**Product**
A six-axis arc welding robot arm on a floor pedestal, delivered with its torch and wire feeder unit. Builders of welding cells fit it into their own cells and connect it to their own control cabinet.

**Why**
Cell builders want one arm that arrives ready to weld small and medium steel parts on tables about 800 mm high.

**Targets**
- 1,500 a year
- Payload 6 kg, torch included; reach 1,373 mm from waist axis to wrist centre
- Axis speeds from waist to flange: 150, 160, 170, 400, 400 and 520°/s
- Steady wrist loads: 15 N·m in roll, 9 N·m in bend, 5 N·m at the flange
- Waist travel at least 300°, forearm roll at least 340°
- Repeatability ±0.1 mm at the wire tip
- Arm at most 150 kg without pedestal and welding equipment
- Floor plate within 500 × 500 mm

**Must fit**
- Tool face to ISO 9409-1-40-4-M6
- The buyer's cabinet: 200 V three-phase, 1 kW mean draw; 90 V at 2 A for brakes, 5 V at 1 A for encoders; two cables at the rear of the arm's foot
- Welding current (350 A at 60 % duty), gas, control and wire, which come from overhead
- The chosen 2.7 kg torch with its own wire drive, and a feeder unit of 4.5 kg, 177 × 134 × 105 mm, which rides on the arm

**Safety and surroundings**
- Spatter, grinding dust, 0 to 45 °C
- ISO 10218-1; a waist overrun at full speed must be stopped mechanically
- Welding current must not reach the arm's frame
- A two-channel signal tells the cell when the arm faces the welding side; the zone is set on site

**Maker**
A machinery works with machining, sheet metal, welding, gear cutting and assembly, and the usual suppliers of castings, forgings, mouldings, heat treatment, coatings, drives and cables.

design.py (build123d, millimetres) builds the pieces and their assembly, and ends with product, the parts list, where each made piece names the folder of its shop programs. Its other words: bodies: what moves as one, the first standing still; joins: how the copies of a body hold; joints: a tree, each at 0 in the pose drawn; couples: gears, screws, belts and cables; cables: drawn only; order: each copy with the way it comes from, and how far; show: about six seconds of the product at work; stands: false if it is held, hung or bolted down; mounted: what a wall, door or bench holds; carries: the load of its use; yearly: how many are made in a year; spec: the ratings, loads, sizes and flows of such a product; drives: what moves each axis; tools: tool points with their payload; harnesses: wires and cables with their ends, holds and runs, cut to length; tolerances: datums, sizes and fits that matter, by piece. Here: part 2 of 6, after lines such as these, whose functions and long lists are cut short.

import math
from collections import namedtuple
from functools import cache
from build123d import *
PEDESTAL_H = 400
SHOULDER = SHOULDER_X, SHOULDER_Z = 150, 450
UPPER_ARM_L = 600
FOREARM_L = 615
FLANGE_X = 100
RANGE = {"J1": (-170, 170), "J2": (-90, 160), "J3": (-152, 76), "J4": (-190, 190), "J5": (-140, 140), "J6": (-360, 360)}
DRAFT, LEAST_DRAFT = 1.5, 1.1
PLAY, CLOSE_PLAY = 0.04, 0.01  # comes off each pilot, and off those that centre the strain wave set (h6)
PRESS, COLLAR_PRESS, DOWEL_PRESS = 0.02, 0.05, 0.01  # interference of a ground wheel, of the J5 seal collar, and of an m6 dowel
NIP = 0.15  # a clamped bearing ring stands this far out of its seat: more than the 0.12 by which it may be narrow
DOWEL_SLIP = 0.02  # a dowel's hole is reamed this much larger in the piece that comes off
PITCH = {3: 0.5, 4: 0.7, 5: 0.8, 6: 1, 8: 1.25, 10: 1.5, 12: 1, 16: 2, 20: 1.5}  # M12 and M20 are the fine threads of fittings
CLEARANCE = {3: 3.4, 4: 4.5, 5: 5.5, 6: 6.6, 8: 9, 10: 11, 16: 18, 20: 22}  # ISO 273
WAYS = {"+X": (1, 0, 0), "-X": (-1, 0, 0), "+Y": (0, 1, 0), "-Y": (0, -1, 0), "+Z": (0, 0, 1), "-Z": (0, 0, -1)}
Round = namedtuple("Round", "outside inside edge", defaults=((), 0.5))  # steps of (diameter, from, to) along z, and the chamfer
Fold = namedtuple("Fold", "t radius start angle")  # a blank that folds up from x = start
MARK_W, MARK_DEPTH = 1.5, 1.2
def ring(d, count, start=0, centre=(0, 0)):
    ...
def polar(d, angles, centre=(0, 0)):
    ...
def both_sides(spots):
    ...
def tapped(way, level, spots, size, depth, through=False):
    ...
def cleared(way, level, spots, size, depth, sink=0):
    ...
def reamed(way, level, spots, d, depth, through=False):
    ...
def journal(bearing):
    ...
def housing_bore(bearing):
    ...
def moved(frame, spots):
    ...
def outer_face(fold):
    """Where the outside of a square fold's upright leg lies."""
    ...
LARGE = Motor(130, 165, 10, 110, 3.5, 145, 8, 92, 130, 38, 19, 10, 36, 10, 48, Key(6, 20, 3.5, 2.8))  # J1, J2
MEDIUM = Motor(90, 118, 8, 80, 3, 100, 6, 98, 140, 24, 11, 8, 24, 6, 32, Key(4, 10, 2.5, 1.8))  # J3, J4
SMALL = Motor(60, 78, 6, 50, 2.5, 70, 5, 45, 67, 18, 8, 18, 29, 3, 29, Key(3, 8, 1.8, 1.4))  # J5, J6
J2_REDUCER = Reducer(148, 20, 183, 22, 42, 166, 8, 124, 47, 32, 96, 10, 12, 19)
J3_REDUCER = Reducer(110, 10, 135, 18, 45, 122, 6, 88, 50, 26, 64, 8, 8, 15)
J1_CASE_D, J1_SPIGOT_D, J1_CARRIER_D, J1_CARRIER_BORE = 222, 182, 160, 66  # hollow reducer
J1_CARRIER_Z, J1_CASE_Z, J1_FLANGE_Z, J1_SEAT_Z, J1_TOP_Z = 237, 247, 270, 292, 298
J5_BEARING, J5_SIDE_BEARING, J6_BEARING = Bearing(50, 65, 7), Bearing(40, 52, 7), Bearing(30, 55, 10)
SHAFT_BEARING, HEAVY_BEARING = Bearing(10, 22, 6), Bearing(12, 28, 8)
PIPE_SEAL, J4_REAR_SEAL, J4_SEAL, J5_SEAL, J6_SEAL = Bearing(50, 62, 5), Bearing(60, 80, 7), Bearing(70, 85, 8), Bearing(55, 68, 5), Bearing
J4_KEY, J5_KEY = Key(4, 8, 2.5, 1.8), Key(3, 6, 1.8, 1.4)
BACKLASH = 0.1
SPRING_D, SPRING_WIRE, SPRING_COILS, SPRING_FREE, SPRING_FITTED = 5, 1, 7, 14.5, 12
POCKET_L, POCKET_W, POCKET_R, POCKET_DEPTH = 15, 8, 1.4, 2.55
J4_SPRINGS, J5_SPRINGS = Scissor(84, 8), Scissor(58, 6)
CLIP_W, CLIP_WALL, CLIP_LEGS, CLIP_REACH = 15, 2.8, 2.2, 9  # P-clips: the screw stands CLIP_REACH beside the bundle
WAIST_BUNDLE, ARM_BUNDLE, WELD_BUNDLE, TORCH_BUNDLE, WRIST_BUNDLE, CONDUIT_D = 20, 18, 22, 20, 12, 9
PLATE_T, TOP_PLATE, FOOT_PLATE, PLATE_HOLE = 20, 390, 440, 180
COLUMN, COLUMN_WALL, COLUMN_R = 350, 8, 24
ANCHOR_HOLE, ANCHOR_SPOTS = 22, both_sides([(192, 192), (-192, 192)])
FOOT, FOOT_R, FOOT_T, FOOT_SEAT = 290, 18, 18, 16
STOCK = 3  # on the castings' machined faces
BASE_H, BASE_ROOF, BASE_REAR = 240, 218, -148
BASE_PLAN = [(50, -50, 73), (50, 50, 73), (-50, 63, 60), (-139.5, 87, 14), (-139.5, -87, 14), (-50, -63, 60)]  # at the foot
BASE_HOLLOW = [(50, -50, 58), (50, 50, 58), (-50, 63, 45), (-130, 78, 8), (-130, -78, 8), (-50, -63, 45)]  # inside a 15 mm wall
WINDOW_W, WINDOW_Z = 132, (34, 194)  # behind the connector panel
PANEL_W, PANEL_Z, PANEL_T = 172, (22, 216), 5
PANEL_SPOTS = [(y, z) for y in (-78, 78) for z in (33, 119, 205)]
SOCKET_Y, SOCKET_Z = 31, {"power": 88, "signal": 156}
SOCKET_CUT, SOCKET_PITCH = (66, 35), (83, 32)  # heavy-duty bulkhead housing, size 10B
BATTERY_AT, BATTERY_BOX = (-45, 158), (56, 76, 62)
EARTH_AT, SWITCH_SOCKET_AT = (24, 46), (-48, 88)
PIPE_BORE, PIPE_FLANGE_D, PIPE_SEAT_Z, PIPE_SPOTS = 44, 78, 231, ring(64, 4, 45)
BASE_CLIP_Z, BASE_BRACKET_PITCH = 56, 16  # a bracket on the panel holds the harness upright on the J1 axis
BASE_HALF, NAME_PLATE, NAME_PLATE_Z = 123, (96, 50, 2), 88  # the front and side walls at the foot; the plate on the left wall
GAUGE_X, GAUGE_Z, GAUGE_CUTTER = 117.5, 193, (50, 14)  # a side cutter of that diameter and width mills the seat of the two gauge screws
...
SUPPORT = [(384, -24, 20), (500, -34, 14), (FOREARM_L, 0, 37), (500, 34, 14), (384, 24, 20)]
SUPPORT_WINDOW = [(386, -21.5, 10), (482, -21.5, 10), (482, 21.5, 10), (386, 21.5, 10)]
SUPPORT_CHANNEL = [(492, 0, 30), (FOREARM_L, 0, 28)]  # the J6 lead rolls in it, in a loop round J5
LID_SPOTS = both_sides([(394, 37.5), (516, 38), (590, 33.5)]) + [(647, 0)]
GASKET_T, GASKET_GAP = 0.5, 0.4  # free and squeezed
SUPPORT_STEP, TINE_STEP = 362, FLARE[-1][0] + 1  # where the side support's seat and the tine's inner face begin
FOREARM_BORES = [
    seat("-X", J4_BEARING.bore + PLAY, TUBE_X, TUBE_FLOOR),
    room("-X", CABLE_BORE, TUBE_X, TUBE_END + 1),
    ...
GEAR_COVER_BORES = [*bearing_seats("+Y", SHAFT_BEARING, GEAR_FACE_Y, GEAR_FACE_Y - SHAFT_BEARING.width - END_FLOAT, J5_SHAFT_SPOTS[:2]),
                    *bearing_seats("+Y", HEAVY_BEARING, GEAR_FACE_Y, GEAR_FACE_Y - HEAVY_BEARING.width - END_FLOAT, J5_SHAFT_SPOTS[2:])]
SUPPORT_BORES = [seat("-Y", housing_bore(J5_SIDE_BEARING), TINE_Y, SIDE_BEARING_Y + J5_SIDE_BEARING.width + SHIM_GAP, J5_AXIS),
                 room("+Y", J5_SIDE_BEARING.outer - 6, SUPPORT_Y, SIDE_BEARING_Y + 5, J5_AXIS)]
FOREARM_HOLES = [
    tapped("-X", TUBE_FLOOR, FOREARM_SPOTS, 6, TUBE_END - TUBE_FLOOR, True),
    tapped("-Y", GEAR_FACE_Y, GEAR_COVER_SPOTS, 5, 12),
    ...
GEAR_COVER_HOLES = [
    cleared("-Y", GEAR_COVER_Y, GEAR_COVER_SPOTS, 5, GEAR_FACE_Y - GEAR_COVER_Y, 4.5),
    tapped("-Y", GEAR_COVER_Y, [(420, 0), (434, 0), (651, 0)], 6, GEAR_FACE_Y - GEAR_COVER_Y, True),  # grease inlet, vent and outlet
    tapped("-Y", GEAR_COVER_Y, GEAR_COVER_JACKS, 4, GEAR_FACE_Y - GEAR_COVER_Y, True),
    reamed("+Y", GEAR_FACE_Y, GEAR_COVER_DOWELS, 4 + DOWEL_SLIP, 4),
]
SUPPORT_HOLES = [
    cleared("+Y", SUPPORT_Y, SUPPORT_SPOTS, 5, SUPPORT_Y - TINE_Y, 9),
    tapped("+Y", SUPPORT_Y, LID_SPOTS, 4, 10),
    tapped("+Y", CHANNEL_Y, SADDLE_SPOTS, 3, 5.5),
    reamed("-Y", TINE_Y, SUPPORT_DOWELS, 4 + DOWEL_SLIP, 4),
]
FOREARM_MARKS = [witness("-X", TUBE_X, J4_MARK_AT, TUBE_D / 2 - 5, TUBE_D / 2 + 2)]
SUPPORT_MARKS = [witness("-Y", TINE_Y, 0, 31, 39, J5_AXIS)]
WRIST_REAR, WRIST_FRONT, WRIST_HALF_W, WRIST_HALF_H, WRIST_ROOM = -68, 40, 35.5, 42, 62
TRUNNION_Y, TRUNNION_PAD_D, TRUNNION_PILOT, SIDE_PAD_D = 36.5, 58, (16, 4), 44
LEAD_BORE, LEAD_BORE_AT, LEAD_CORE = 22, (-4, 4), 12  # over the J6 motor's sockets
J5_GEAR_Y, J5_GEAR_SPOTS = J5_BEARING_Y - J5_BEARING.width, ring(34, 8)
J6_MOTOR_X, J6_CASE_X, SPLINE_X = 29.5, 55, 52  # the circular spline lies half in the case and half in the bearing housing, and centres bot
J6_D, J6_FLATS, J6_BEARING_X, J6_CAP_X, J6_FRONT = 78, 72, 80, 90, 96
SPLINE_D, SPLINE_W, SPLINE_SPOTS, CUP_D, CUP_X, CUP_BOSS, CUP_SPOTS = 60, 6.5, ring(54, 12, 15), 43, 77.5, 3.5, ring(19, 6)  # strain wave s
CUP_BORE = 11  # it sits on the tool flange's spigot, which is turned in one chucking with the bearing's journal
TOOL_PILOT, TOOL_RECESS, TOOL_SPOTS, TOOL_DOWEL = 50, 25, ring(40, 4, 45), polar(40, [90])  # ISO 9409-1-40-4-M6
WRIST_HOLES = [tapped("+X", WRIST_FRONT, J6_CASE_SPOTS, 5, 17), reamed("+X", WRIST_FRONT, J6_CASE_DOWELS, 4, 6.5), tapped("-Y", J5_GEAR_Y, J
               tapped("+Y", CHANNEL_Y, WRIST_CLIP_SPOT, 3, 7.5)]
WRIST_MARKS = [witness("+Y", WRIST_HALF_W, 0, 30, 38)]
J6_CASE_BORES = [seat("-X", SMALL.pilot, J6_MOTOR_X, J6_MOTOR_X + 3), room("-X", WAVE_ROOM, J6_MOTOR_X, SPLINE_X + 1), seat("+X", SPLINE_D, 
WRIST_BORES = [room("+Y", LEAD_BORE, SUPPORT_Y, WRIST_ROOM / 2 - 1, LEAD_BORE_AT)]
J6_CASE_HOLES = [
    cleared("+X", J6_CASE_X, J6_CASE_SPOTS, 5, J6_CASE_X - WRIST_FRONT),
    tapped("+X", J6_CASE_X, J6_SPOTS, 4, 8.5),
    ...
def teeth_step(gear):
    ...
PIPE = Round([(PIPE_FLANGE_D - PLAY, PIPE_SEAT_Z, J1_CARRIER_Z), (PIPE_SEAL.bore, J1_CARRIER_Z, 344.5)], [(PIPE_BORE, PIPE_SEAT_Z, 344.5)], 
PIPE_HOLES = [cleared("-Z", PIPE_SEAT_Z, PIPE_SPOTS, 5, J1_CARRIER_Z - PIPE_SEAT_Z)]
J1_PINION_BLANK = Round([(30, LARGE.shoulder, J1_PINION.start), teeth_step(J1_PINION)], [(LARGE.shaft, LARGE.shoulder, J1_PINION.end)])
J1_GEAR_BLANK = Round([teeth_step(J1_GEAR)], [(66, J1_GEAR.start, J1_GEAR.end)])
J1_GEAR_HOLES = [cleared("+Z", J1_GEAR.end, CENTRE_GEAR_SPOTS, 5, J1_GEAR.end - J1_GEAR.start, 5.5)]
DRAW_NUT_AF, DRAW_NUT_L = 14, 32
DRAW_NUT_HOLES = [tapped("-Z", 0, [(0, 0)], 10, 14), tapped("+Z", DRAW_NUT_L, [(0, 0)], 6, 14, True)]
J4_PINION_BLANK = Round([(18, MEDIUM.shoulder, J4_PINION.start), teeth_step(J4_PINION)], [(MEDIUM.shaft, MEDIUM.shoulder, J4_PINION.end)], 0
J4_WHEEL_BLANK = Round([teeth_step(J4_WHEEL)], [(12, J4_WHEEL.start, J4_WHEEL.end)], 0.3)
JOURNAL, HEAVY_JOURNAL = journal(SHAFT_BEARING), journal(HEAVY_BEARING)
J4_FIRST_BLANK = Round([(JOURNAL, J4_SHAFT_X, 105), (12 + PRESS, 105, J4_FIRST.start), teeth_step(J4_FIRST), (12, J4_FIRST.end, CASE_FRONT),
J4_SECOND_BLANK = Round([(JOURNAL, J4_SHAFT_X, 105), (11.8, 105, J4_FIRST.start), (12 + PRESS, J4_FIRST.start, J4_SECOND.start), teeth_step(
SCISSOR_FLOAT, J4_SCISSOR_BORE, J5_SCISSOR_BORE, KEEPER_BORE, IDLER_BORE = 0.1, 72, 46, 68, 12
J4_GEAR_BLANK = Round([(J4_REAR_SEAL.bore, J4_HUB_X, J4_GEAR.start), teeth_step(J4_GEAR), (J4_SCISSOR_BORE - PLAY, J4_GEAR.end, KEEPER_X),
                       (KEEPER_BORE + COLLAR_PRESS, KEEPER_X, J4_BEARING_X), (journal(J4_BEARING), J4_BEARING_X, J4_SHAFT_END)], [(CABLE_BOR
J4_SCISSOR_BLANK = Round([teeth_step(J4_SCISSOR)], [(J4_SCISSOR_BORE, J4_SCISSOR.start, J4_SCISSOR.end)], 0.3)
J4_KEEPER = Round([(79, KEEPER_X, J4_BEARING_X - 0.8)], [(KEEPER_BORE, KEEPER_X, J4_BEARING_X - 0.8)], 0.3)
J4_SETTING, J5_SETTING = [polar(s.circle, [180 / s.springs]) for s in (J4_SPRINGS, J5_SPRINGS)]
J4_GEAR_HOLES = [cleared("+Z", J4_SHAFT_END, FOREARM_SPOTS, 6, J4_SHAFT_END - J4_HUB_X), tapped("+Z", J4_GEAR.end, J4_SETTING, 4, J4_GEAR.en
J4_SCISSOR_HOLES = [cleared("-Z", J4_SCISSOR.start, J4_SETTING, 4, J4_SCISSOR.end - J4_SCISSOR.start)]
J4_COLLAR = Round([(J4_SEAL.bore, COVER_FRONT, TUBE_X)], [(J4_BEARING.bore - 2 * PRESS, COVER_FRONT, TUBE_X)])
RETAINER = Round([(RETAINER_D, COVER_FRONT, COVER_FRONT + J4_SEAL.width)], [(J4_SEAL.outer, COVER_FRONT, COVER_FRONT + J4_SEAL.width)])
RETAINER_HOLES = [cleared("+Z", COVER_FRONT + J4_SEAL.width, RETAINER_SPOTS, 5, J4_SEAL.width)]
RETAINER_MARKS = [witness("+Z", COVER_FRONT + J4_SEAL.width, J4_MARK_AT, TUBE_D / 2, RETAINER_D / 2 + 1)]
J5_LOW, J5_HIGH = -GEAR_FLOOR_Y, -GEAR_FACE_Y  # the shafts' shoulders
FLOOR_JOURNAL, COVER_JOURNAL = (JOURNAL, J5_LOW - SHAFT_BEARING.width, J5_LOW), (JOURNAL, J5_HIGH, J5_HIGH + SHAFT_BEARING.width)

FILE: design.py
J5_IDLER_BLANK = Round([FLOOR_JOURNAL, (IDLER_BORE - PLAY, J5_LOW, J5_SCISSOR_IDLER.end), (16, J5_SCISSOR_IDLER.end, J5_IDLER.start), teeth_step(J5_IDLER),
                        (15, J5_IDLER.end, J5_HIGH), (HEAVY_JOURNAL, J5_HIGH, J5_HIGH + HEAVY_BEARING.width)], (), 0.3)
J5_SCISSOR_IDLER_BLANK = Round([(15, J5_LOW + SCISSOR_FLOAT, J5_SCISSOR_IDLER.start), teeth_step(J5_SCISSOR_IDLER)], [(IDLER_BORE, J5_LOW + SCISSOR_FLOAT, J5_SCISSOR_IDLER.end)], 0.3)
J5_GEAR_WEB = 59.5
J5_GEAR_BLANK = Round([(J5_SCISSOR_BORE - PLAY, -J5_GEAR_Y, J5_GEAR.start), teeth_step(J5_GEAR)], [(TRUNNION_PILOT[0], -J5_GEAR_Y, J5_GEAR_WEB), (43.5, J5_GEAR_WEB, J5_GEAR.end)], 0.3)
J5_GEAR_HOLES = [cleared("-Z", -J5_GEAR_Y, J5_GEAR_SPOTS, 5, J5_GEAR_WEB + J5_GEAR_Y), cleared("-Z", J5_GEAR.start, J5_SETTING, 4, J5_GEAR.end - J5_GEAR.start)]
J5_SCISSOR_BLANK = Round([(54, SCISSOR_FLOAT - J5_GEAR_Y, 52.5), (70, 52.5, J5_SCISSOR.start), teeth_step(J5_SCISSOR)], [(J5_SCISSOR_BORE, SCISSOR_FLOAT - J5_GEAR_Y, J5_SCISSOR.end)], 0.3)
J5_SCISSOR_HOLES = [tapped("+Z", J5_SCISSOR.end, J5_SETTING, 4, 5, True)]
J5_COLLAR = Round([(J5_SEAL.bore, TRUNNION_Y, -J5_BEARING_Y)], [(J5_BEARING.bore - COLLAR_PRESS, TRUNNION_Y, -J5_BEARING_Y)], 0.3)
DRIVEN_TRUNNION = Round([(journal(J5_BEARING), TRUNNION_Y, -J5_GEAR_Y), (TRUNNION_PILOT[0] - PLAY, -J5_GEAR_Y, TRUNNION_PILOT[1] - J5_GEAR_Y)], (), 0.3)
HOLLOW_TRUNNION = Round([(journal(J5_SIDE_BEARING), SIDE_BEARING_Y, CHANNEL_Y)], (), 0.3)
J6_HOUSING = Round([(J6_D, J6_CASE_X, J6_CAP_X - NIP)], [(SPLINE_D, J6_CASE_X, 62.5), (49, 62.5, J6_BEARING_X), (housing_bore(J6_BEARING), J6_BEARING_X, J6_CAP_X - NIP)], 0.3)
J6_CAP = Round([(J6_D, J6_CAP_X, J6_FRONT)], [(51, J6_CAP_X, J6_FRONT - J6_SEAL.width), (J6_SEAL.outer, J6_FRONT - J6_SEAL.width, J6_FRONT)], 0.3)
TOOL_FLANGE = Round([(CUP_BORE - CLOSE_PLAY, CUP_X - 3, J6_BEARING_X + NIP), (journal(J6_BEARING), J6_BEARING_X + NIP, J6_CAP_X), (36, J6_CAP_X, J6_CAP_X + 1),
                     (TOOL_PILOT, J6_CAP_X + 1, FLANGE_X)], [(TOOL_RECESS, FLANGE_X - 6, FLANGE_X)], 0.3)
CLAMP_DISC = Round([(36, CUP_X, J6_BEARING_X)], [(CUP_BORE + 0.1, CUP_X, J6_BEARING_X)], 0.3)

# ---------------------------------------------------------------- welding equipment and brackets
TRAY = Fold(8, 12, 426, 40)
TRAY_HALF, TRAY_LIP = 24, 134
FINGER_REAR, FINGER_FRONT = 0, 17  # the finger crosses the upper arm's plane between the two ends of J3
TRAY_DECK = [(-30, -62), (196, -62), (232, -TRAY_HALF), (232, TRAY_HALF), (196, 62),
             (FINGER_FRONT, 62), (FINGER_FRONT, 178), (-20, 178), (-20, 154), (FINGER_REAR, 146), (FINGER_REAR, 62), (-30, 54)]
LIP_CLAMP, BRACKET_CLAMP = (20, 0, 12), (56, 54, 100)  # two split clamps lead the torch's lines off the far side: along the lip, across, and turned
# A bracket under the lip carries the second clamp, and a clip that points the lines down beside the forearm, out of the turning torch's reach
LINE_BRACKET, LINE_BRACKET_SPAN, LINE_BRACKET_SPOTS = Fold(6, 8, 88, 90), (28, 84), [(along, 10) for along in (48, 74)]
DROP_CLIP, DROP_CLIP_LEAN = (46, 44), 28  # its screw: along the lip and below it
LINE_CLAMP_W, LINE_CLAMP_T, LINE_CLAMP_H, LINE_CLAMP_GAP, LINE_CLAMP_SEAT = 48, 20, 15, 1, 8  # the lines lie H above the lip, and the screws' heads SEAT above them
LINE_CLAMP_SPOTS = [(x, 0) for x in (-16.5, 16.5)]
FEEDER_X, FEEDER_Y, FEEDER_Z = (19, 196), (-74, 60), (205, 310)
FEEDER_SPOTS = [(36, -8), (36, 22), (182, -52), (182, 52)]
FEEDER_SCREW_IN = 9  # the end panels' screws, from each corner
FEEDER_LINES = {"power": (22, 246), "gas": (-4, 232), "control": (-28, 222)}  # y and z of the fittings
FEEDER_INLETS = {line: (y, z + 48) for line, (y, z) in FEEDER_LINES.items()}
MAST_W, MAST_T, MAST_FOOT, MAST_TOP = 30, 10, 48, 446
MAST_ARM_T, MAST_REACH, MAST_DIP = 8, 236, 11
BRACE_T, BRACE_UP, BRACE_OUT = 5, [(200, 8), (386, 38)], [(84, 30), (228, 14)]  # how deep the brace is: by height on the upright, and by length along the arm
EYE_REACH, EYE_TURN = 200, 40  # the conduit's eye stands in a clamp on the arm, where a screw on its stem sets the way it looks
EYE_ROD, EYE_R, EYE_NECK_R, EYE_STEM = 6, 27, 10, 44
EYE_CROWN, EYE_ARC = 6, 180  # the ring is two bends with a short straight between them
EYE_CLAMP_T, EYE_CLAMP_FOOT, EYE_CLAMP_BOSS = 20, (56, 10), (24, 32)  # length and height of its foot and its boss
EYE_CLAMP_SPOTS, EYE_SCREW, EYE_SCREW_L = both_sides([(0, 20)]), (0, 20), 10
GUARD_T, GUARD = 3, (98, 173, 80)  # from and to along its radius, width
TURRET_BRACKET = POST = Fold(6, 8, 12, 90)
CLAMP_BRACKET, BASE_BRACKET, SWITCH_BRACKET = Fold(6, 8, 18, 90), Fold(6, 8, 10, 90), Fold(5, 6, 12, 90)
BASE_BRACKET_SPOTS = [(-WAIST_BUNDLE / 2 - CLIP_WALL - outer_face(BASE_BRACKET) - k * BASE_BRACKET_PITCH, BASE_CLIP_Z) for k in range(2)]
SOCKET_STAND, TORCH_BRACKET = Fold(6, 8, 50, 90), Fold(4, 5, 14, 90)
INSULATOR_D, INSULATOR_T, MOUNT_SPOTS = 70, 16, polar(52, (0, 110, 180, 270))
INSULATOR = Round([(TOOL_RECESS - 0.1, -4, 0), (INSULATOR_D, 0, INSULATOR_T)], (), 0.8)
INSULATOR_HOLES = [cleared("+Z", INSULATOR_T, TOOL_SPOTS, 6, INSULATOR_T, 10.5)._replace(head=13),  # the earthed heads lie 3 mm under the mount
                   tapped("+Z", INSULATOR_T, MOUNT_SPOTS, 5, 11.2), reamed("-Z", 0, TOOL_DOWEL, 6 + DOWEL_SLIP, 5.5)]
MOUNT = Fold(6, 8, 35, 90)
DRIVE_X, DRIVE_Y, DRIVE_Z = (26, 130), (-30, 40), (-86, -18)
DRIVE_SPOTS = [(x, z) for x in (44, 84) for z in (-66, -30)]
# The clip that takes the pull of the torch's lines: its screw along the tool and out from the mount. The lines leave square to J6, at the drive's foot,
# so they wind alike both ways and stay out of the gap that J5 closes
TORCH_BRACKET_SPOTS, TORCH_CLIP = DRIVE_SPOTS[1::2], (120, 35)
TORCH_INLET, TORCH_LEAN = (26, 42), 13  # the wire's line through the drive: x and z at its top, and its lean


# ================================================================ modelling helpers
def plane(way, level, spot=(0, 0)):
    """A plane that looks along way. Its x is the frame's y on an X face and the frame's x on the others."""
    origin = list(spot)
    origin.insert("XYZ".index(way[1]), level)
    return Plane(tuple(origin), (0, 1, 0) if way[1] == "X" else (1, 0, 0), WAYS[way])


def belt(circles, grow=0):
    """The outline of a belt that runs anticlockwise round circles (u, v, radius)."""
    circles = [(Vector(u, v), r + grow) for u, v, r in circles]
    runs = []
    for (a, ra), (b, rb) in zip(circles, circles[1:] + circles[:1]):
        out = (b - a).normalized().rotate(Axis.Z, -math.degrees(math.acos((ra - rb) / (b - a).length)))
        runs.append((a + out * ra, b + out * rb))
    with BuildSketch(mode=Mode.PRIVATE) as outline:
        with BuildLine():
            for (start, end), (following, _) in zip(runs, runs[1:] + runs[:1]):
                Line(start, end)
                TangentArc(end, following, tangent=end - start)
        make_face()
    return outline.sketch


def rounded(points, radius):
    with BuildSketch(mode=Mode.PRIVATE) as outline:
        Polygon(*points, align=None)
        fillet(outline.vertices(), radius)
    return outline.sketch


def oblong(u, v, radius):
    return rounded([(u[0], v[0]), (u[1], v[0]), (u[1], v[1]), (u[0], v[1])], radius)


def disc(d, centre=(0, 0)):
    with BuildSketch(mode=Mode.PRIVATE) as outline:
        with Locations(centre):
            Circle(d / 2)
    return outline.sketch


def slab(outline, axis, start, end, draft=0, edge=0):
    """An outline drawn out along an axis from start to end, narrowing by draft, its far edge rounded."""
    on = plane({"X": "+X", "Y": "-Y", "Z": "+Z"}[axis], start)
    way = Vector(WAYS["+" + axis]) * math.copysign(1, end - start)
    face = on.location * outline.face()
    with BuildPart(mode=Mode.PRIVATE) as part:
        extrude(face if face.normal_at().dot(way) > 0 else -face, abs(end - start), taper=draft)
        if edge:
            fillet(part.faces().sort_by(Axis((0, 0, 0), way))[-1].edges(), edge)
    return part.part


def rod(d, axis, start, end, centre=(0, 0)):
    return Solid.make_cylinder(d / 2, abs(end - start), plane("+" + axis, min(start, end), centre))


def cut(*solids):
    add(solids, mode=Mode.SUBTRACT)


def face_off(way, level):
    split(bisect_by=plane(way, level), keep=Keep.BOTTOM)


def drill(patterns, frame=Location()):
    """Cuts hole patterns. Under a blind thread the tap drill goes three pitches deeper."""
    tools = []
    for h in patterns:
        steps = [(h.head, -0.5, h.sink), (h.d, h.sink, h.depth)] if h.sink else [(h.d, -0.5, h.depth)]
        if h.kind == "tap" and not h.through:
            steps.append((round(h.d - PITCH[h.d] + 0.01, 1), h.depth, h.depth + 3 * PITCH[h.d]))
        tool = revolved([(0, 0.5), *[(d / 2, -z) for d, *ends in steps for z in ends], (0, -steps[-1][2])])
        tools += [frame * plane(h.way, h.level, spot).location * tool for spot in h.spots]
    cut(*tools)


def bore_out(bores):
    for b in bores:
        r, depth = b.d / 2, abs(b.mouth - b.floor)
        mouth = [(r + b.lead_in, 0), (r, -b.lead_in)] if b.lead_in else [(r, 0)]
        cut(plane(b.way, b.mouth, b.spot).location * revolved([(0, 0), *mouth, (r, -depth), (0, -depth)]))


def engrave(marks):
    for m in marks:
        outward = 1 if m.way[0] == "+" else -1
        cut(slab(belt([(*m.start, MARK_W / 2), (*m.end, MARK_W / 2)]), m.way[1], m.level + outward / 2, m.level - outward * MARK_DEPTH))


def revolved(points):
    with BuildPart(mode=Mode.PRIVATE) as part:
        with BuildSketch(Plane.XZ):
            Polygon(*points, align=None)
        revolve(axis=Axis.Z)
    return part.part


def stepped(steps, edge, side):
    """Radius and z along the outside (side 1) or the bore (side -1) of a turned piece, each free corner chamfered."""
    points = []
    for k, (d, start, end) in enumerate(steps):
        r = d / 2
        free = [n not in range(len(steps)) or min(side * (d - steps[n][0]), end - start) > 2 * edge + 0.2 for n in (k - 1, k + 1)]
        points += [(r - side * edge, start), (r, start + edge)] if free[0] else [(r, start)]
        points += [(r, end - edge), (r - side * edge, end)] if free[1] else [(r, end)]
    return points


def turned(shape):
    outside = stepped(shape.outside, shape.edge, 1)
    inside = stepped(shape.inside, shape.edge, -1) or [(0, outside[0][1]), (0, outside[-1][1])]
    if inside[0][1] > outside[0][1]:  # a blind recess
        inside = [(0, outside[0][1]), (0, inside[0][1]), (inside[1][0], inside[0][1]), *inside[2:]]
    return revolved(outside + inside[::-1])


def backlash(gear):
    """What comes off a gear's teeth: half of its mesh's play."""
    return BACKLASH * gear.module / 2


def lash(gear):
    """The degrees that a gear turns from one flank of its mate to the other."""
    return math.degrees(2 * BACKLASH / gear.teeth)


J4_WIND, J5_WIND = lash(J4_GEAR), 2 * lash(J5_GEAR)  # how far each scissor gear stands ahead of its output gear


def spring_turns(scissor, start=0):
    return [start + 360 * k / scissor.springs for k in range(scissor.springs)]


def spring_pocket(scissor, side):
    """Half of a spring lies in each gear. It bears on the rear end of the output gear's pocket (side 1) and the front end of the scissor gear's (-1)."""
    r = scissor.circle / 2
    return oblong((r - POCKET_W / 2, r + POCKET_W / 2), sorted((-side * SPRING_FITTED / 2, side * (POCKET_L - SPRING_FITTED / 2))), POCKET_R)


def hob(gear):
    """Cuts involute teeth of 20 degrees, with a tooth on +x."""
    m, z, pressure = gear.module, gear.teeth, math.radians(20)
    pitch, base, root, tip = m * z / 2, m * z / 2 * math.cos(pressure), m * (z / 2 - 1.25), m * (z / 2 + 1.1)

    def flank(r, side):
        roll = math.acos(min(base / r, 1))
        tooth = (math.pi * m / 2 - backlash(gear)) / (2 * pitch) + math.tan(pressure) - pressure - math.tan(roll) + roll
        return polar(2 * r, [side * math.degrees(math.pi / z - tooth)])[0]

    low = max(base, root)
    with BuildSketch(Plane.XY.offset(gear.start), mode=Mode.PRIVATE) as gap:
        with BuildLine():
            for side in (1, -1):
                ThreePointArc(flank(low, side), flank(pitch, side), flank(tip, side))
                if low > root:
                    Line(flank(root, side), flank(low, side))
            Line(flank(root, 1), flank(root, -1))
            ThreePointArc(flank(tip, 1), (tip + m / 4, 0), flank(tip, -1))
        make_face()
    tool = Solid.extrude(gap.sketch.face(), (0, 0, gear.end - gear.start))
    cut(*[Rot(0, 0, (k + 0.5) * 360 / z) * tool for k in range(z)])


def keyway(blank, key):
    d, start, end = blank.inside[0]
    cut(Solid.make_box(d / 2 + key.hub, key.side, end - start, Plane((0, -key.side / 2, start))))


def key_place(d, z, key):
    """Where a key lies in a shaft along z: on the floor of its seat, on +x."""
    return Plane((d / 2 - key.seat, 0, z), (0, 0, 1), (1, 0, 0)).location


def allowance(fold):
    return math.radians(fold.angle) * (fold.radius + k_factor(fold) * fold.t)


def k_factor(fold):
    return 0.38 if fold.radius <= fold.t else 0.43


def folded(blank, fold):
    """A blank that lies on z = 0, folded up about a line along y."""
    pivot = Axis((fold.start, 0, fold.t + fold.radius), (0, -1, 0))
    stays = blank.face().split(Plane.YZ.offset(fold.start), Keep.BOTTOM)
    rises = blank.face().split(Plane.YZ.offset(fold.start + allowance(fold)), Keep.TOP)
    with BuildPart(mode=Mode.PRIVATE) as part:
        extrude(stays, fold.t, dir=(0, 0, 1))
        revolve(part.faces().sort_by(Axis.X)[-1], pivot, fold.angle)
        add(Solid.extrude(Pos(-allowance(fold), 0) * rises, (0, 0, fold.t)).rotate(pivot, fold.angle))
    return part.part


def pierced(outline, *patterns):
    """An outline with round holes: each pattern is a diameter and its spots."""
    with BuildSketch(mode=Mode.PRIVATE) as blank:
        add(outline)
        for d, spots in patterns:
            with Locations(*spots):
                Circle(d / 2, mode=Mode.SUBTRACT)
    return blank.sketch


def flare_section(x, y0, y1, half, fullness):
    """A section across the forearm: fullness 2 is an ellipse, 5 a box with round corners."""
    points = []
    for k in range(32):
        c, s = math.cos(math.pi * (1 + k / 16)), math.sin(math.pi * (1 + k / 16))
        reach = (abs(c) ** fullness + abs(s) ** fullness) ** (-1 / fullness)
        reach = 0.85 * reach + 0.15  # the crown that gives the flanks their draft
        points.append(Vector(x, (y0 + y1) / 2 + (y1 - y0) / 2 * c * reach, half * s * reach))
    return Wire([Edge.make_spline(points, periodic=True, parameters=list(range(33)))])


def flare(rows, wall=0):
    return Solid.make_loft([flare_section(x, y0 + wall, y1 - wall, half - wall, n) for x, y0, y1, half, n in rows])


# ================================================================ pedestal and base
def top_plate_blank():
    return pierced(oblong((-TOP_PLATE / 2, TOP_PLATE / 2), (-TOP_PLATE / 2, TOP_PLATE / 2), 10), (PLATE_HOLE, [(0, 0)]))


def make_pedestal_top():
    with BuildPart() as plate:
        extrude(top_plate_blank(), -PLATE_T)
        drill(PEDESTAL_HOLES)
    return plate.part


def foot_plate_blank():
    return pierced(oblong((-FOOT_PLATE / 2, FOOT_PLATE / 2), (-FOOT_PLATE / 2, FOOT_PLATE / 2), 20), (COLUMN - 60, [(0, 0)]), (ANCHOR_HOLE, ANCHOR_SPOTS))


def make_pedestal_foot():
    with BuildPart() as plate:
        extrude(foot_plate_blank(), PLATE_T)
        drill(FOOT_PLATE_HOLES)
    return plate.part


def make_pedestal_column():
    with BuildPart() as column:
        with BuildSketch():
            RectangleRounded(COLUMN, COLUMN, COLUMN_R)
            RectangleRounded(COLUMN - 2 * COLUMN_WALL, COLUMN - 2 * COLUMN_WALL, COLUMN_R - COLUMN_WALL, mode=Mode.SUBTRACT)
        extrude(amount=PEDESTAL_H - 2 * PLATE_T)
    return column.part


@cache
def base_skin():
    with BuildPart() as skin:
        add(slab(oblong((BASE_REAR - 5, FOOT / 2), (-FOOT / 2, FOOT / 2), FOOT_R), "Z", -STOCK, FOOT_T, DRAFT))
        add(slab(belt(BASE_PLAN), "Z", -STOCK, BASE_H + STOCK, LEAST_DRAFT, 6))
    return skin.part


@cache
def base_room():
    with BuildPart() as hollow:
        add(slab(belt(BASE_HOLLOW), "Z", -STOCK, BASE_ROOF, 1))
        face_off("-X", BASE_REAR + 16)
        add(slab(oblong((-WINDOW_W / 2, WINDOW_W / 2), WINDOW_Z, 10), "X", BASE_REAR + 20, BASE_REAR - 25))
        add(rod(PIPE_BORE - 2 * STOCK, "Z", BASE_ROOF - 1, BASE_H + STOCK))
    return hollow.part


def make_base():
    with BuildPart() as base:
        add(base_skin())
        cut(base_room())
        face_off("-Z", 0)
        face_off("+Z", BASE_H)
        face_off("-X", BASE_REAR)
        with Locations((0, J1_STOP_Y, J1_STOP_Z)):
            Box(FOOT, STOP_T, STOP_T, align=(Align.CENTER, Align.MAX, Align.MIN), mode=Mode.SUBTRACT)
        cutter, width = GAUGE_CUTTER
        cut(slab(belt([(GAUGE_X + cutter / 2, y, cutter / 2) for y in GAUGE_SEAT_ENDS]), "Z", GAUGE_Z - width / 2, GAUGE_Z + width / 2))
        bore_out(BASE_BORES)
        drill([*BASE_HOLES, *GAUGE_HOLES, BASE_TOOLING])
    return base.part


def name_plate_blank():
    w, h, _ = NAME_PLATE
    return oblong((-w / 2, w / 2), (-h / 2, h / 2), 6)


def make_name_plate():
    return flat_piece(name_plate_blank(), NAME_PLATE[2])


def j1_stop_blank():
    """A bar on the base's right wall, with a tongue whose nose reaches into the stop screw's path."""
    (deep, long), (wide, inside, outside) = J1_STOP_BAR, J1_STOP_NOSE
    widths = [(J1_STOP_Y, long), (J1_STOP_Y - deep, long), (J1_STOP_Y - deep, J1_STOP_FLARE), *J1_STOP_TONGUE, (inside - J1_STOP_R, wide), (-outside - J1_STOP_R, wide)]
    return rounded([(-w / 2, y) for y, w in widths] + [(w / 2, y) for y, w in widths[::-1]], 2.5)


def make_j1_stop():
    with BuildPart() as stop:
        add(slab(j1_stop_blank(), "Z", J1_STOP_Z, J1_STOP_Z + STOP_T))
        drill(J1_STOP_HOLES)
    return stop.part


def make_buffer():
    return flat_piece(disc(BUFFER_D), BUFFER_T)


def socket_spots(name):
    return [(SOCKET_Y + u * SOCKET_PITCH[0] / 2, SOCKET_Z[name] + v * SOCKET_PITCH[1] / 2) for u in (-1, 1) for v in (-1, 1)]


BATTERY_SPOTS = [(BATTERY_AT[0], BATTERY_AT[1] + side * (BATTERY_BOX[1] / 2 - 4)) for side in (1, -1)]
PANEL_HOLES = [tapped("+Z", PANEL_T, socket_spots("power") + socket_spots("signal") + BATTERY_SPOTS, 4, PANEL_T, True),
               *[tapped("+Z", PANEL_T, [spot], size, PANEL_T, True) for spot, size in ((EARTH_AT, 6), (SWITCH_SOCKET_AT, 12))],
               tapped("+Z", PANEL_T, SWITCH_BRACKET_SPOTS, 5, PANEL_T, True)]


def panel_blank():
    with BuildSketch() as blank:
        add(pierced(oblong((-PANEL_W / 2, PANEL_W / 2), PANEL_Z, 6), (CLEARANCE[5], PANEL_SPOTS + BASE_BRACKET_SPOTS), (12, [BATTERY_AT])))
        with Locations(*[(SOCKET_Y, z) for z in SOCKET_Z.values()]):
            RectangleRounded(*SOCKET_CUT, 2, mode=Mode.SUBTRACT)
    return blank.sketch


def make_connector_panel():
    with BuildPart() as panel:
        extrude(panel_blank(), PANEL_T)
        drill(PANEL_HOLES)
    return panel.part


def ring_plate_blank():
    with BuildSketch() as blank:
        add(pierced(disc(RING_D), (RING_PLATE_BORE, [(0, 0)]), (CLEARANCE[6], RING_SPOTS), (CLEARANCE[5], RING_PLATE_SPOTS),
                    (CLEARANCE[16], [J1_STOP_SCREW]), (J1_ZERO_D, [J1_ZERO_SPOT])))
        add(oblong((RING_NOTCH[0], RING_D), RING_NOTCH[1:], 10), mode=Mode.SUBTRACT)
    return blank.sketch


def make_ring_plate():
    with BuildPart() as plate:
        extrude(ring_plate_blank(), RING_PLATE_T)
    return plate.part


def ring_section():
    """Across the cam ring's extrusion, from its middle: outward, then up. A T-slot for the cams runs round the outside."""
    w, h, (lip, mouth), (deep, wide) = RING_W / 2, RING_H / 2, RING_SLOT, RING_UNDERCUT
    half = [(-w, -h), (w, -h), (w, -mouth / 2), (w - lip, -mouth / 2), (w - lip, -wide / 2), (w - deep, -wide / 2)]
    return half + [(u, -v) for u, v in half[::-1]]

def make_cam_ring():
    with BuildPart() as hoop:
        with BuildSketch(Plane.XZ.rotated((0, 0, RING_START))):
            Polygon(*[((RING_D - RING_W) / 2 + u, RING_H / 2 + v) for u, v in ring_section()], align=None)
        revolve(axis=Axis.Z, revolution_arc=RING_ARC)
        drill(RING_HOLES)
    return hoop.part


def zone_cam_blank():
    with BuildSketch() as outline:
        add(Rot(0, 0, 180) * pierced(disc(RING_D + 2 * CAM_W), (RING_D, [(0, 0)])))
        Polygon((0, 0), *polar(2 * RING_D, (-CAM_ARC / 2, CAM_ARC / 2)), align=None, mode=Mode.INTERSECT)
        fillet(outline.vertices(), 1.5)
    return outline.sketch


def make_zone_cam():
    with BuildPart() as cam:
        extrude(zone_cam_blank(), CAM_T, dir=(0, 0, 1))
        for turn in CAM_SCREWS:
            drill(CAM_HOLES, Rot(0, 0, turn))
    return cam.part


def turned_piece(shape, holes=(), gear=None, key=None, marks=()):
    """A turned piece, with its holes, teeth, keyway and witness lines."""
    with BuildPart() as piece:
        add(turned(shape))
        if holes:
            drill(holes)
        if gear:
            hob(gear)
        if key:
            keyway(shape, key)
        engrave(marks)
    return piece.part


def sprung_gear(shape, holes, gear, face, pocket, turns):
    """One of a scissor pair, with the springs' pockets in the face where the two meet."""
    tool = slab(pocket, "Z", face - POCKET_DEPTH, face + POCKET_DEPTH)
    with BuildPart() as piece:
        add(turned(shape))
        cut(*[Rot(0, 0, turn) * tool for turn in turns])
        drill(holes)
        hob(gear)
    return piece.part


def make_gear_spring():
    return flat_ring(SPRING_D - 2 * SPRING_WIRE, SPRING_D, SPRING_FITTED)


def make_cable_pipe():
    return turned_piece(PIPE, PIPE_HOLES)


def make_j1_centre_gear():
    return turned_piece(J1_GEAR_BLANK, J1_GEAR_HOLES, J1_GEAR)


def make_j1_pinion():
    return turned_piece(J1_PINION_BLANK, gear=J1_PINION, key=LARGE.key)


# ================================================================ turret and upper arm


def shoulder_neck():
    with BuildPart(mode=Mode.PRIVATE) as neck:
        add(slab(belt(NECK), "Y", 0, NECK_Y, DRAFT, 10))
        add(slab(belt(NECK), "Y", 0, RIM_Y, DRAFT, RIM_EDGE))
        add(slab(disc(2 * BOSS_R, SHOULDER), "Y", 0, BOSS_Y + STOCK, DRAFT))
        loft([plane("-Y", y).location * belt(circles).face() for y, circles in NECK_SWEEP])
        add(slab(rounded(STOP_LUG, 4), "Y", 0, STOP_LUG_Y, LEAST_DRAFT, 1.5))
        cut(slab(belt(NECK_SCOOP), "Y", NECK_SWEEP[3][0], SCOOP_Y, LEAST_DRAFT, 8))
    return neck.part


@cache
def turret_skin():
    """Parted on y = 0: a domed table with a skirt, the J1 motor's pad, and the shoulder's boss on its neck."""
    r = TURRET_D / 2
    with BuildPart() as skin:
        with BuildSketch(Plane.XZ) as table:
            Polygon((0, SKIRT_Z - 9), (r, SKIRT_Z - 9), (r, TURRET_TOP + 4), (0, TURRET_TOP + 4), align=None)
            fillet(table.vertices().filter_by(lambda v: v.X > 1 and v.Y > J1_SEAT_Z), 9)
        revolve(axis=Axis.Z)
        add(roof(Plane.ZY, SKIRT_Z - 2 * STOCK, TURRET_TOP + 3.8), mode=Mode.INTERSECT)
        add(slab(disc(DOME_D + 8), "Z", TURRET_TOP, DOME_Z + 2, 10, 6))
        add(roof(Plane.ZY, 0, DOME_Z + 1.8), mode=Mode.INTERSECT)
        pad = oblong((-J1_PAD_W / 2, J1_PAD_W / 2), (TURRET_TOP - 4, J1_MOTOR_Z + 6), 8)
        add(slab(pad, "Y", 0, J1_PAD_END, LEAST_DRAFT, 4))
        add(slab(pad, "Y", 0, J1_PAD_BACK, DRAFT, 4))
        add(shoulder_neck())
        with BuildSketch(plane("-Y", STOP_FOOT[0])):
            add(oblong((-STOP_FOOT[2], STOP_FOOT[2]), (SKIRT_Z - 6, SKIRT_Z + STOP_FOOT[3]), 5))
        with BuildSketch(plane("-Y", STOP_FOOT[1] + STOCK)):
            add(oblong((-STOP_TOE[0], STOP_TOE[0]), (SKIRT_Z - STOCK, SKIRT_Z + STOP_TOE[1]), 5))
        loft()
        for side in (1, -1):
            add(slab(oblong(*REAR_LEDGE[:2], 4), "Y", 0, side * REAR_LEDGE[2], DRAFT, 3))
        add(slab(GUARD_FRAME * oblong(GUARD_EAR[:2], (-GUARD_EAR[2], GUARD_EAR[2]), 8), "Y", 0, GUARD_EAR[3], DRAFT, 3))
    return skin.part


@cache
def turret_room():
    """The room for the J1 reducer and the centre gear."""
    return revolved([(0, SKIRT_Z - 12), (SKIRT_BORE / 2, SKIRT_Z - 12), (SKIRT_BORE / 2, J1_SEAT_Z - STOCK), (J1_SPIGOT_D / 2 - STOCK, J1_SEAT_Z - STOCK),
                     (J1_SPIGOT_D / 2 - STOCK, J1_TOP_Z + 3), (73, J1_TOP_Z + 6), (72, J1_GEAR.end), (69, GEAR_ROOF_Z),
                     (PIPE_BORE / 2 - STOCK, GEAR_ROOF_Z), (PIPE_BORE / 2 - STOCK, J1_MOTOR_Z + 8), (0, J1_MOTOR_Z + 8)])


def make_turret():
    with BuildPart() as turret:
        add(turret_skin())
        cut(turret_room())
        face_off("-Z", SKIRT_Z)
        face_off("+Y", STOP_FOOT[1])
        cut(slab(bracket_land(), "Y", TURRET_FLAT_Y, TURRET_D))
        cut(*[slab(land, "Z", J1_MOTOR_Z, J1_MOTOR_Z + 8) for land in turret_lands()])
        cut(slab(rear_land(), "Z", REAR_CLIP_Z, DOME_Z), slab(guard_land(), "Y", -1, GUARD_Y))
        bore_out(TURRET_BORES)
        drill(TURRET_HOLES + TURRET_TOOLING)
        engrave(TURRET_MARKS)
    return turret.part


def guard_land():
    return GUARD_FRAME * oblong((BOSS_R + 0.5, BOSS_R + 26), (-36, 36), 11)


def bracket_land():
    return oblong((-46, 46), (TURRET_BRACKET_Z - 13, TURRET_TOP + 8), 11)


def rear_land():
    return oblong((-TURRET_D / 2 - 12, REAR_CLIP[0] + 11), (REAR_CLIP[1] - 11, REAR_CLIP[1] + 11), 10.5)


def turret_lands():
    """The milled lands under the J1 motor and the harness bracket."""
    half = J1_PAD_W / 2 + 5
    return oblong((-half, half), (J1_PAD_END - 5, -17), 11), oblong((-half, 27), (-40, J1_PAD_BACK + 8), 11)


def make_draw_nut():
    with BuildPart() as nut:
        with BuildSketch():
            RegularPolygon(DRAW_NUT_AF / 2, 6, major_radius=False)
        extrude(amount=DRAW_NUT_L)
        drill(DRAW_NUT_HOLES)
    return nut.part


def arm_outline():
    """Two hubs, joined by a waisted beam."""
    (low, low_r), (high, high_r) = ARM_WAIST
    return belt([(0, 0, ARM_HUB_R), (ARM_HALF + low_r, low + 30, -low_r), (ARM_HALF + high_r, high - 30, -high_r), (0, UPPER_ARM_L, ARM_TOP_R),
                 (-ARM_HALF - high_r, high - 30, -high_r), (-ARM_HALF - low_r, low + 30, -low_r)])


@cache
def arm_casting():
    pocket = oblong((-ARM_POCKET_HALF, ARM_POCKET_HALF), ARM_POCKET_Z, 14)
    with BuildSketch() as bays:  # what the crossed ribs leave of the pocket
        add(oblong((1 - ARM_POCKET_HALF, ARM_POCKET_HALF - 1), (ARM_POCKET_Z[0] + 1, ARM_POCKET_Z[1] - 1), 13))
        with Locations((0, ARM_CROSS_Z)):
            for lean in (ARM_CROSS_LEAN, -ARM_CROSS_LEAN):
                Rectangle(ARM_RIB, UPPER_ARM_L, rotation=lean, mode=Mode.SUBTRACT)
        fillet(bays.vertices().filter_by(lambda v: abs(v.Y - ARM_CROSS_Z) < 140), 4)
    with BuildPart() as arm:
        add(slab(arm_outline(), "Y", ARM_PARTING, ARM_NEAR, DRAFT, 3))
        add(slab(arm_outline(), "Y", ARM_PARTING, ARM_FAR - 1, DRAFT, 5))
        for reducer, z, output in ARM_HUBS:
            add(slab(disc(reducer.carrier + 8, (0, z)), "Y", ARM_PARTING, ARM_FAR + STOCK, 10))
            cut(slab(disc(reducer.outer + 2 * ARM_SKIRT_GAP + 1, (0, z)), "Y", ARM_NEAR - 1, output - PILOT_DEPTH, DRAFT, 5))
        for spot in ARM_CLIP_SPOTS:
            add(slab(disc(24, spot), "Y", ARM_PARTING, ARM_CLIP_Y + 2, 5))
        cut(slab(pocket, "Y", ARM_NEAR - 1, ARM_RIB_Y, 2))
        cut(*[slab(bay, "Y", ARM_RIB_Y - 1, ARM_FLOOR, DRAFT, 2.5) for bay in bays.faces()])
    return arm.part


def make_upper_arm():
    with BuildPart() as arm:
        add(arm_casting())
        face_off("+Y", ARM_CLIP_Y)
        bore_out(ARM_BORES)
        drill(ARM_HOLES + [ARM_TOOLING])
        engrave(ARM_MARKS)
    return arm.part


def joint_plate_blank(reducer):
    return pierced(disc(reducer.carrier), (24, [(0, 0)]), (CLEARANCE[reducer.out_screw], ring(reducer.out_circle, reducer.out_count)))


def make_j2_plate():
    with BuildPart() as plate:
        extrude(joint_plate_blank(J2_REDUCER), JOINT_PLATE_T)
    return plate.part


def make_j3_plate():
    with BuildPart() as plate:
        extrude(joint_plate_blank(J3_REDUCER), JOINT_PLATE_T)
    return plate.part


def stop_block_blank():
    return oblong((-STOP_BLOCK[0] / 2, STOP_BLOCK[0] / 2), (STOP_Z - STOP_BLOCK[1] / 2, STOP_Z + STOP_BLOCK[1] / 2), 3)


def make_stop_block():
    with BuildPart() as block:
        extrude(stop_block_blank(), STOP_BLOCK[2])
        drill(STOP_HOLES)
    return block.part


def stop_pad_blank():
    """A strip on top of the block. Where the arm falls forward its end touches first, and the steel takes a harder blow."""
    half, low = STOP_BLOCK[0] / 2 + STOP_PAD_END, STOP_Z + STOP_BLOCK[1] / 2
    return oblong((-half, half), (low, low + STOP_PAD), 3)


def make_stop_pad():
    with BuildPart() as pad:
        extrude(stop_pad_blank(), STOP_PAD_T)
    return pad.part


def j3_stop_blank():
    return oblong((-J3_STOP[0] / 2, J3_STOP[0] / 2), (-J3_STOP_R - J3_STOP[1] / 2, -J3_STOP_R + J3_STOP[1] / 2), 2.5)


def make_j3_stop():
    with BuildPart() as block:
        extrude(j3_stop_blank(), STOP_T)
        drill(J3_STOP_HOLES)
    return block.part


# ================================================================ elbow
def elbow_lugs():
    """The two lugs, each with a face that lies flat on its buffer when J3 overruns."""
    lugs = []
    for side, end, corners in zip((-1, 1), RANGE["J3"], ELBOW_LUGS):
        spots = [(side * (J3_STOP[0] / 2 + BUFFER_T + behind), -out) for behind, out in corners[::side]]
        lugs.append(belt([(*spot, corners[0][0]) for spot in moved(Rot(0, 0, J3_STOP_TURN + end + side * J3_OVERRUN), spots)]))
    return lugs


@cache
def elbow_skin():
    """Parted on y = ELBOW_PARTING: the J3 boss, a web with a cowl, and the J4 gear case."""
    slope = math.tan(math.radians(LEAST_DRAFT))
    run, back = ELBOW_PARTING - CASE_SIDE + STOCK, ELBOW_Y - ELBOW_PARTING
    top, front, side = CASE_TOP + 2, CASE_FRONT + 2, CASE_SIDE - STOCK
    with BuildPart() as skin:
        with BuildSketch(Plane.YZ.offset(CASE_REAR)) as face:
            Polygon((ELBOW_PARTING, 6), (ELBOW_Y, 6 + back * slope), (ELBOW_Y, top + (run - back) * slope), (ELBOW_PARTING, top + run * slope),
                    (side, top), (side, 44), (-56, 8), align=None)
            fillet(face.vertices().filter_by(lambda v: v.X < 0), 15)
            fillet(face.vertices().filter_by(lambda v: v.X > ELBOW_PARTING + 1), 10)
        extrude(amount=front - CASE_REAR + 5)
        with BuildSketch():
            Polygon((CASE_REAR, ELBOW_PARTING), (CASE_REAR + (run + 1) * slope, side - 1), (front - slope, side - 1), (front + run * slope, ELBOW_PARTING),
                    (front + (run - back - 1) * slope, ELBOW_Y + 1), (CASE_REAR + (back + 1) * slope, ELBOW_Y + 1), align=None)
        extrude(amount=top + 10, mode=Mode.INTERSECT)
        add(slab(disc(2 * ELBOW_R), "Y", ELBOW_PARTING, ELBOW_Y + STOCK, DRAFT))
        add(slab(disc(2 * ELBOW_R), "Y", ELBOW_PARTING, ELBOW_RIM_Y, DRAFT, 4))
        add(slab(belt(ELBOW_WEB), "Y", ELBOW_PARTING, ELBOW_Y - 2, DRAFT, 3))
        add(slab(belt(ELBOW_WEB), "Y", ELBOW_PARTING, ELBOW_RIM_Y + 6, DRAFT, 3))
        for lug in elbow_lugs():
            add([slab(lug, "Y", ELBOW_PARTING, y, LEAST_DRAFT, 1.5) for y in (ELBOW_Y - 0.5, J3_MOTOR_Y + 0.5)])
        loft([plane("-Y", y).location * belt(circles).face() for y, circles in ELBOW_COWL])
    return skin.part


@cache
def elbow_room():
    with BuildPart() as hollow:
        add(slab(belt(CASE_ROOM), "X", CASE_FRONT + 8, CASE_FLOOR, 0, 2))
        cut(rod(SEAL_BOSS_D, "X", CASE_FLOOR, J4_HUB_X + J4_REAR_SEAL.width, J4_AXIS))
    return hollow.part


def make_elbow_casing():
    with BuildPart() as casing:
        add(elbow_skin())
        cut(elbow_room())
        for way, level in (("+X", CASE_FRONT), ("+Z", CASE_TOP), ("-Y", CASE_SIDE)):
            face_off(way, level)
        bore_out(ELBOW_BORES)
        drill(ELBOW_HOLES)
        engrave(ELBOW_MARKS)
    return casing.part


@cache
def case_cover_casting():
    with BuildPart() as cover:
        add(slab(belt(CASE_PLAN), "X", CASE_FRONT - 2, COVER_RIM_X, 2, 3))
        add(slab(belt(COVER_CROWN, 1), "X", COVER_RIM_X - 4, COVER_FRONT + 2, 8))
        cut(slab(disc(J4_SHOULDER_D - 4, J4_AXIS), "X", COVER_FRONT + 2, CASE_FRONT - 2, 3))
    return cover.part


def make_gear_case_cover():
    with BuildPart() as cover:
        add(case_cover_casting())
        face_off("-X", CASE_FRONT)
        face_off("+X", COVER_FRONT - NIP)
        bore_out(CASE_COVER_BORES)
        drill(CASE_COVER_HOLES)
    return cover.part


def seat_of(blank):
    """Diameter and middle of the seat that a shaft's wheel is pressed on."""
    d, start, end = next(step for step in blank.outside if math.isclose(step[0] % 1, PRESS))
    return round(d), (start + end) / 2


def pinion_shaft(blank, gear, key):
    with BuildPart() as shaft:
        add(turned(blank))
        hob(gear)
        cut(key_place(*seat_of(blank), key) * make_key(key))
    return shaft.part


def make_j4_pinion():
    return turned_piece(J4_PINION_BLANK, gear=J4_PINION, key=MEDIUM.key)


def make_j4_wheel():
    return turned_piece(J4_WHEEL_BLANK, gear=J4_WHEEL, key=J4_KEY)


def make_j4_first_shaft():
    return pinion_shaft(J4_FIRST_BLANK, J4_FIRST, J4_KEY)


def make_j4_second_shaft():
    return pinion_shaft(J4_SECOND_BLANK, J4_SECOND, J4_KEY)


def make_j4_output_gear():
    return sprung_gear(J4_GEAR_BLANK, J4_GEAR_HOLES, J4_GEAR, J4_GEAR.end, spring_pocket(J4_SPRINGS, 1), spring_turns(J4_SPRINGS))


def make_j4_scissor_gear():
    return sprung_gear(J4_SCISSOR_BLANK, J4_SCISSOR_HOLES, J4_SCISSOR, J4_GEAR.end, spring_pocket(J4_SPRINGS, -1), spring_turns(J4_SPRINGS, -J4_WIND))


def make_j4_keeper_ring():
    return turned_piece(J4_KEEPER)


def make_j4_seal_collar():
    return turned_piece(J4_COLLAR)


def make_j4_retainer():
    return turned_piece(RETAINER, RETAINER_HOLES, marks=RETAINER_MARKS)


# ================================================================ forearm and wrist
def tube_rows(start):
    """Round sections from start to the flare."""
    r = TUBE_D / 2
    return [(start + k * (FLARE[0][0] - start) / 5, -r, r, r, 2) for k in range(5)]


def roof(across, low, high):
    """The room from low to high along a plane's x, between faces that lean in by the draft from the parting at its y = 0."""
    reach, lean = 150, 150 * math.tan(math.radians(LEAST_DRAFT))
    with BuildPart(mode=Mode.PRIVATE) as hollow:
        with BuildSketch(across):
            Polygon((low, 0), (low + lean, -reach), (high - lean, -reach), (high, 0), (high - lean, reach), (low + lean, reach), align=None)
        extrude(amount=1000, both=True)
    return hollow.part


@cache
def forearm_skin():
    """Parted on z = 0: a tube that flares into the motor's box, and the gear case that runs on as a tine."""
    with BuildPart() as tine:
        add(slab(belt(GEAR_CASE), "Y", -TINE_Y + STOCK, GEAR_FACE_Y - STOCK))
        add(roof(Plane.YZ, GEAR_FACE_Y - STOCK + 0.1, -TINE_Y + STOCK - 0.1), mode=Mode.INTERSECT)
    with BuildPart() as pad:  # the side support's seat
        add(slab(belt(SUPPORT), "Y", 0, TINE_Y + 2 * STOCK))
        add(roof(Plane.YZ, -10, TINE_Y + STOCK), mode=Mode.INTERSECT)
    with BuildPart() as skin:
        add(flare(tube_rows(TUBE_X - STOCK - 1) + FLARE))
        add(pad.part)
        add(roof(Plane.XZ, TUBE_X - STOCK, FLARE[-1][0] - 0.5), mode=Mode.INTERSECT)
        add(tine.part)
    return skin.part


def motor_room_outline():
    return oblong(MOTOR_ROOM, (-MOTOR_ROOM_HALF, MOTOR_ROOM_HALF), 10.5)


@cache
def forearm_room():
    with BuildPart() as hollow:
        add(rod(CABLE_BORE - 2 * STOCK, "X", TUBE_X - STOCK - 1, TUBE_END + 1))
        add(rod(TUBE_D - 2 * TUBE_WALL, "X", TUBE_END, FLARE[0][0]))
        add(Solid.make_cone(TUBE_D / 2 - TUBE_WALL, 26, MOTOR_ROOM[0] + 14 - FLARE[0][0], plane("+X", FLARE[0][0])))  # leaves a full wall under the side support's seat
        add(slab(motor_room_outline(), "Y", J5_MOTOR_Y + STOCK, TUBE_D / 2 + 2))
    return hollow.part


def make_forearm():
    with BuildPart() as arm:
        add(forearm_skin())
        cut(forearm_room())
        face_off("-X", TUBE_X)
        face_off("-Y", GEAR_FACE_Y)
        cut(Solid.make_box(200, 20, 200, Plane((SUPPORT_STEP, TINE_Y, -100))), Solid.make_box(200, 20, 200, Plane((TINE_STEP, -TINE_Y, -100))))
        cut(slab(belt(GEAR_ROOM), "Y", GEAR_FACE_Y, J5_BOSS_Y), slab(gear_well(), "Y", GEAR_FACE_Y, GEAR_FLOOR_Y))
        cut(slab(motor_room_outline(), "Y", J5_MOTOR_Y, 0))
        bore_out(FOREARM_BORES)
        drill(FOREARM_HOLES)
        engrave(FOREARM_MARKS)
    return arm.part


def gear_well():
    """The deeper part of the gear room, which ends at the J5 bearing's boss."""
    return belt([(428, 0, 15), (476, 0, 31), (FOREARM_L - J5_BOSS_D / 2 - 33, 0, 33), (476, 0, 31)])


@cache
def gear_cover_casting():
    with BuildPart() as cover:
        add(slab(belt(GEAR_CASE), "Y", GEAR_FACE_Y + 2, GEAR_COVER_Y, 2, 2))
        add(slab(belt(COVER_STRIP, 1), "Y", GEAR_COVER_Y + 1, GEAR_COVER_Y - COVER_STRIP_H, 25, 1.5))
    return cover.part


def make_gear_cover():
    with BuildPart() as cover:
        add(gear_cover_casting())
        face_off("+Y", GEAR_FACE_Y)
        bore_out(GEAR_COVER_BORES)
        drill(GEAR_COVER_HOLES)
    return cover.part


@cache
def support_casting():
    with BuildPart() as support:
        add(slab(belt(SUPPORT), "Y", TINE_Y - 2, SUPPORT_Y + 2, 2))
        cut(slab(belt(SUPPORT_WINDOW, 1), "Y", SUPPORT_Y + 2, TINE_Y - 2, 2), slab(belt(SUPPORT_CHANNEL), "Y", SUPPORT_Y + 2, CHANNEL_Y, 3, 2))
    return support.part


def make_side_support():
    with BuildPart() as support:
        add(support_casting())
        face_off("-Y", TINE_Y)
        face_off("+Y", SUPPORT_Y)
        bore_out(SUPPORT_BORES)
        drill(SUPPORT_HOLES)
        engrave(SUPPORT_MARKS)
    return support.part


def lid_blank():
    return pierced(belt(SUPPORT, -1), (CLEARANCE[4], LID_SPOTS))


def make_side_cover():
    with BuildPart() as lid:
        extrude(lid_blank(), LID_T)
    return lid.part

@cache
def wrist_skin():
    """Parted on z = 0: a cup for the J6 motor, with a trunnion on each side."""
    plan = oblong((WRIST_REAR, WRIST_FRONT + 12), (-WRIST_HALF_W, WRIST_HALF_W), 9)
    with BuildPart() as skin:
        for side in (1, -1):
            add(slab(plan, "Z", 0, side * WRIST_HALF_H, LEAST_DRAFT, 6))
        add(rod(TRUNNION_PAD_D, "Y", 0, J5_GEAR_Y - TRUNNION_PILOT[1] - STOCK))
        add(rod(SIDE_PAD_D, "Y", 0, CHANNEL_Y + STOCK))
        add(roof(Plane.XZ, WRIST_REAR - 5, WRIST_FRONT + STOCK), mode=Mode.INTERSECT)
        add(roof(Plane.YZ, J5_GEAR_Y - TRUNNION_PILOT[1] - 2, CHANNEL_Y + 2), mode=Mode.INTERSECT)
    return skin.part


def wrist_room(beyond=0):
    half = WRIST_ROOM / 2
    with BuildPart() as hollow:
        add(slab(oblong((-half, half), (-half, half), 7), "X", WRIST_FRONT + STOCK + beyond, WRIST_REAR + 6, 0, 3))
        add(rod(LEAD_CORE, "Y", 0, CHANNEL_Y + STOCK + beyond / 3, (LEAD_BORE_AT[0], 0)))
    return hollow.part


@cache
def turned_wrist():
    with BuildPart() as casting:
        add(wrist_skin())
        cut(wrist_room())
        for way, level, trunnion in (("-Y", -TRUNNION_Y, DRIVEN_TRUNNION), ("+Y", SIDE_BEARING_Y, HOLLOW_TRUNNION)):
            (d, shoulder, end), *pilot = trunnion.outside
            face_off(way, level)
            add(plane(way, 0).location * turned(trunnion._replace(outside=[(d, shoulder - 1, end), *pilot])))
    return casting.part


def make_wrist_housing():
    with BuildPart() as housing:
        add(turned_wrist())
        face_off("+X", WRIST_FRONT)
        bore_out(WRIST_BORES)
        drill(WRIST_HOLES)
        engrave(WRIST_MARKS)
    return housing.part


def j6_case_outlines():
    """The flange, flush with the wrist housing, and the spigot that enters it."""
    w, spigot = WRIST_HALF_W - 0.5, SMALL.frame / 2
    return oblong((-w, w), (-WRIST_HALF_H, WRIST_HALF_H), 6), oblong((-spigot, spigot), (-spigot, spigot), 7)


def make_j6_case():
    flange, spigot = j6_case_outlines()
    with BuildPart() as case:
        add(slab(flange, "X", WRIST_FRONT, J6_CASE_X))
        add(slab(spigot, "X", J6_CASE_X, J6_MOTOR_X))
        bore_out(J6_CASE_BORES)
        drill(J6_CASE_HOLES)
    return case.part


def side_cover_gasket_blank():
    with BuildSketch() as blank:
        add(lid_blank())
        add([belt(SUPPORT_WINDOW), belt(SUPPORT_CHANNEL)], mode=Mode.SUBTRACT)
    return blank.sketch


def flat_piece(blank, thickness):
    with BuildPart() as piece:
        extrude(blank, thickness, dir=(0, 0, 1))
    return piece.part


def make_side_cover_gasket():
    return flat_piece(side_cover_gasket_blank(), GASKET_T)
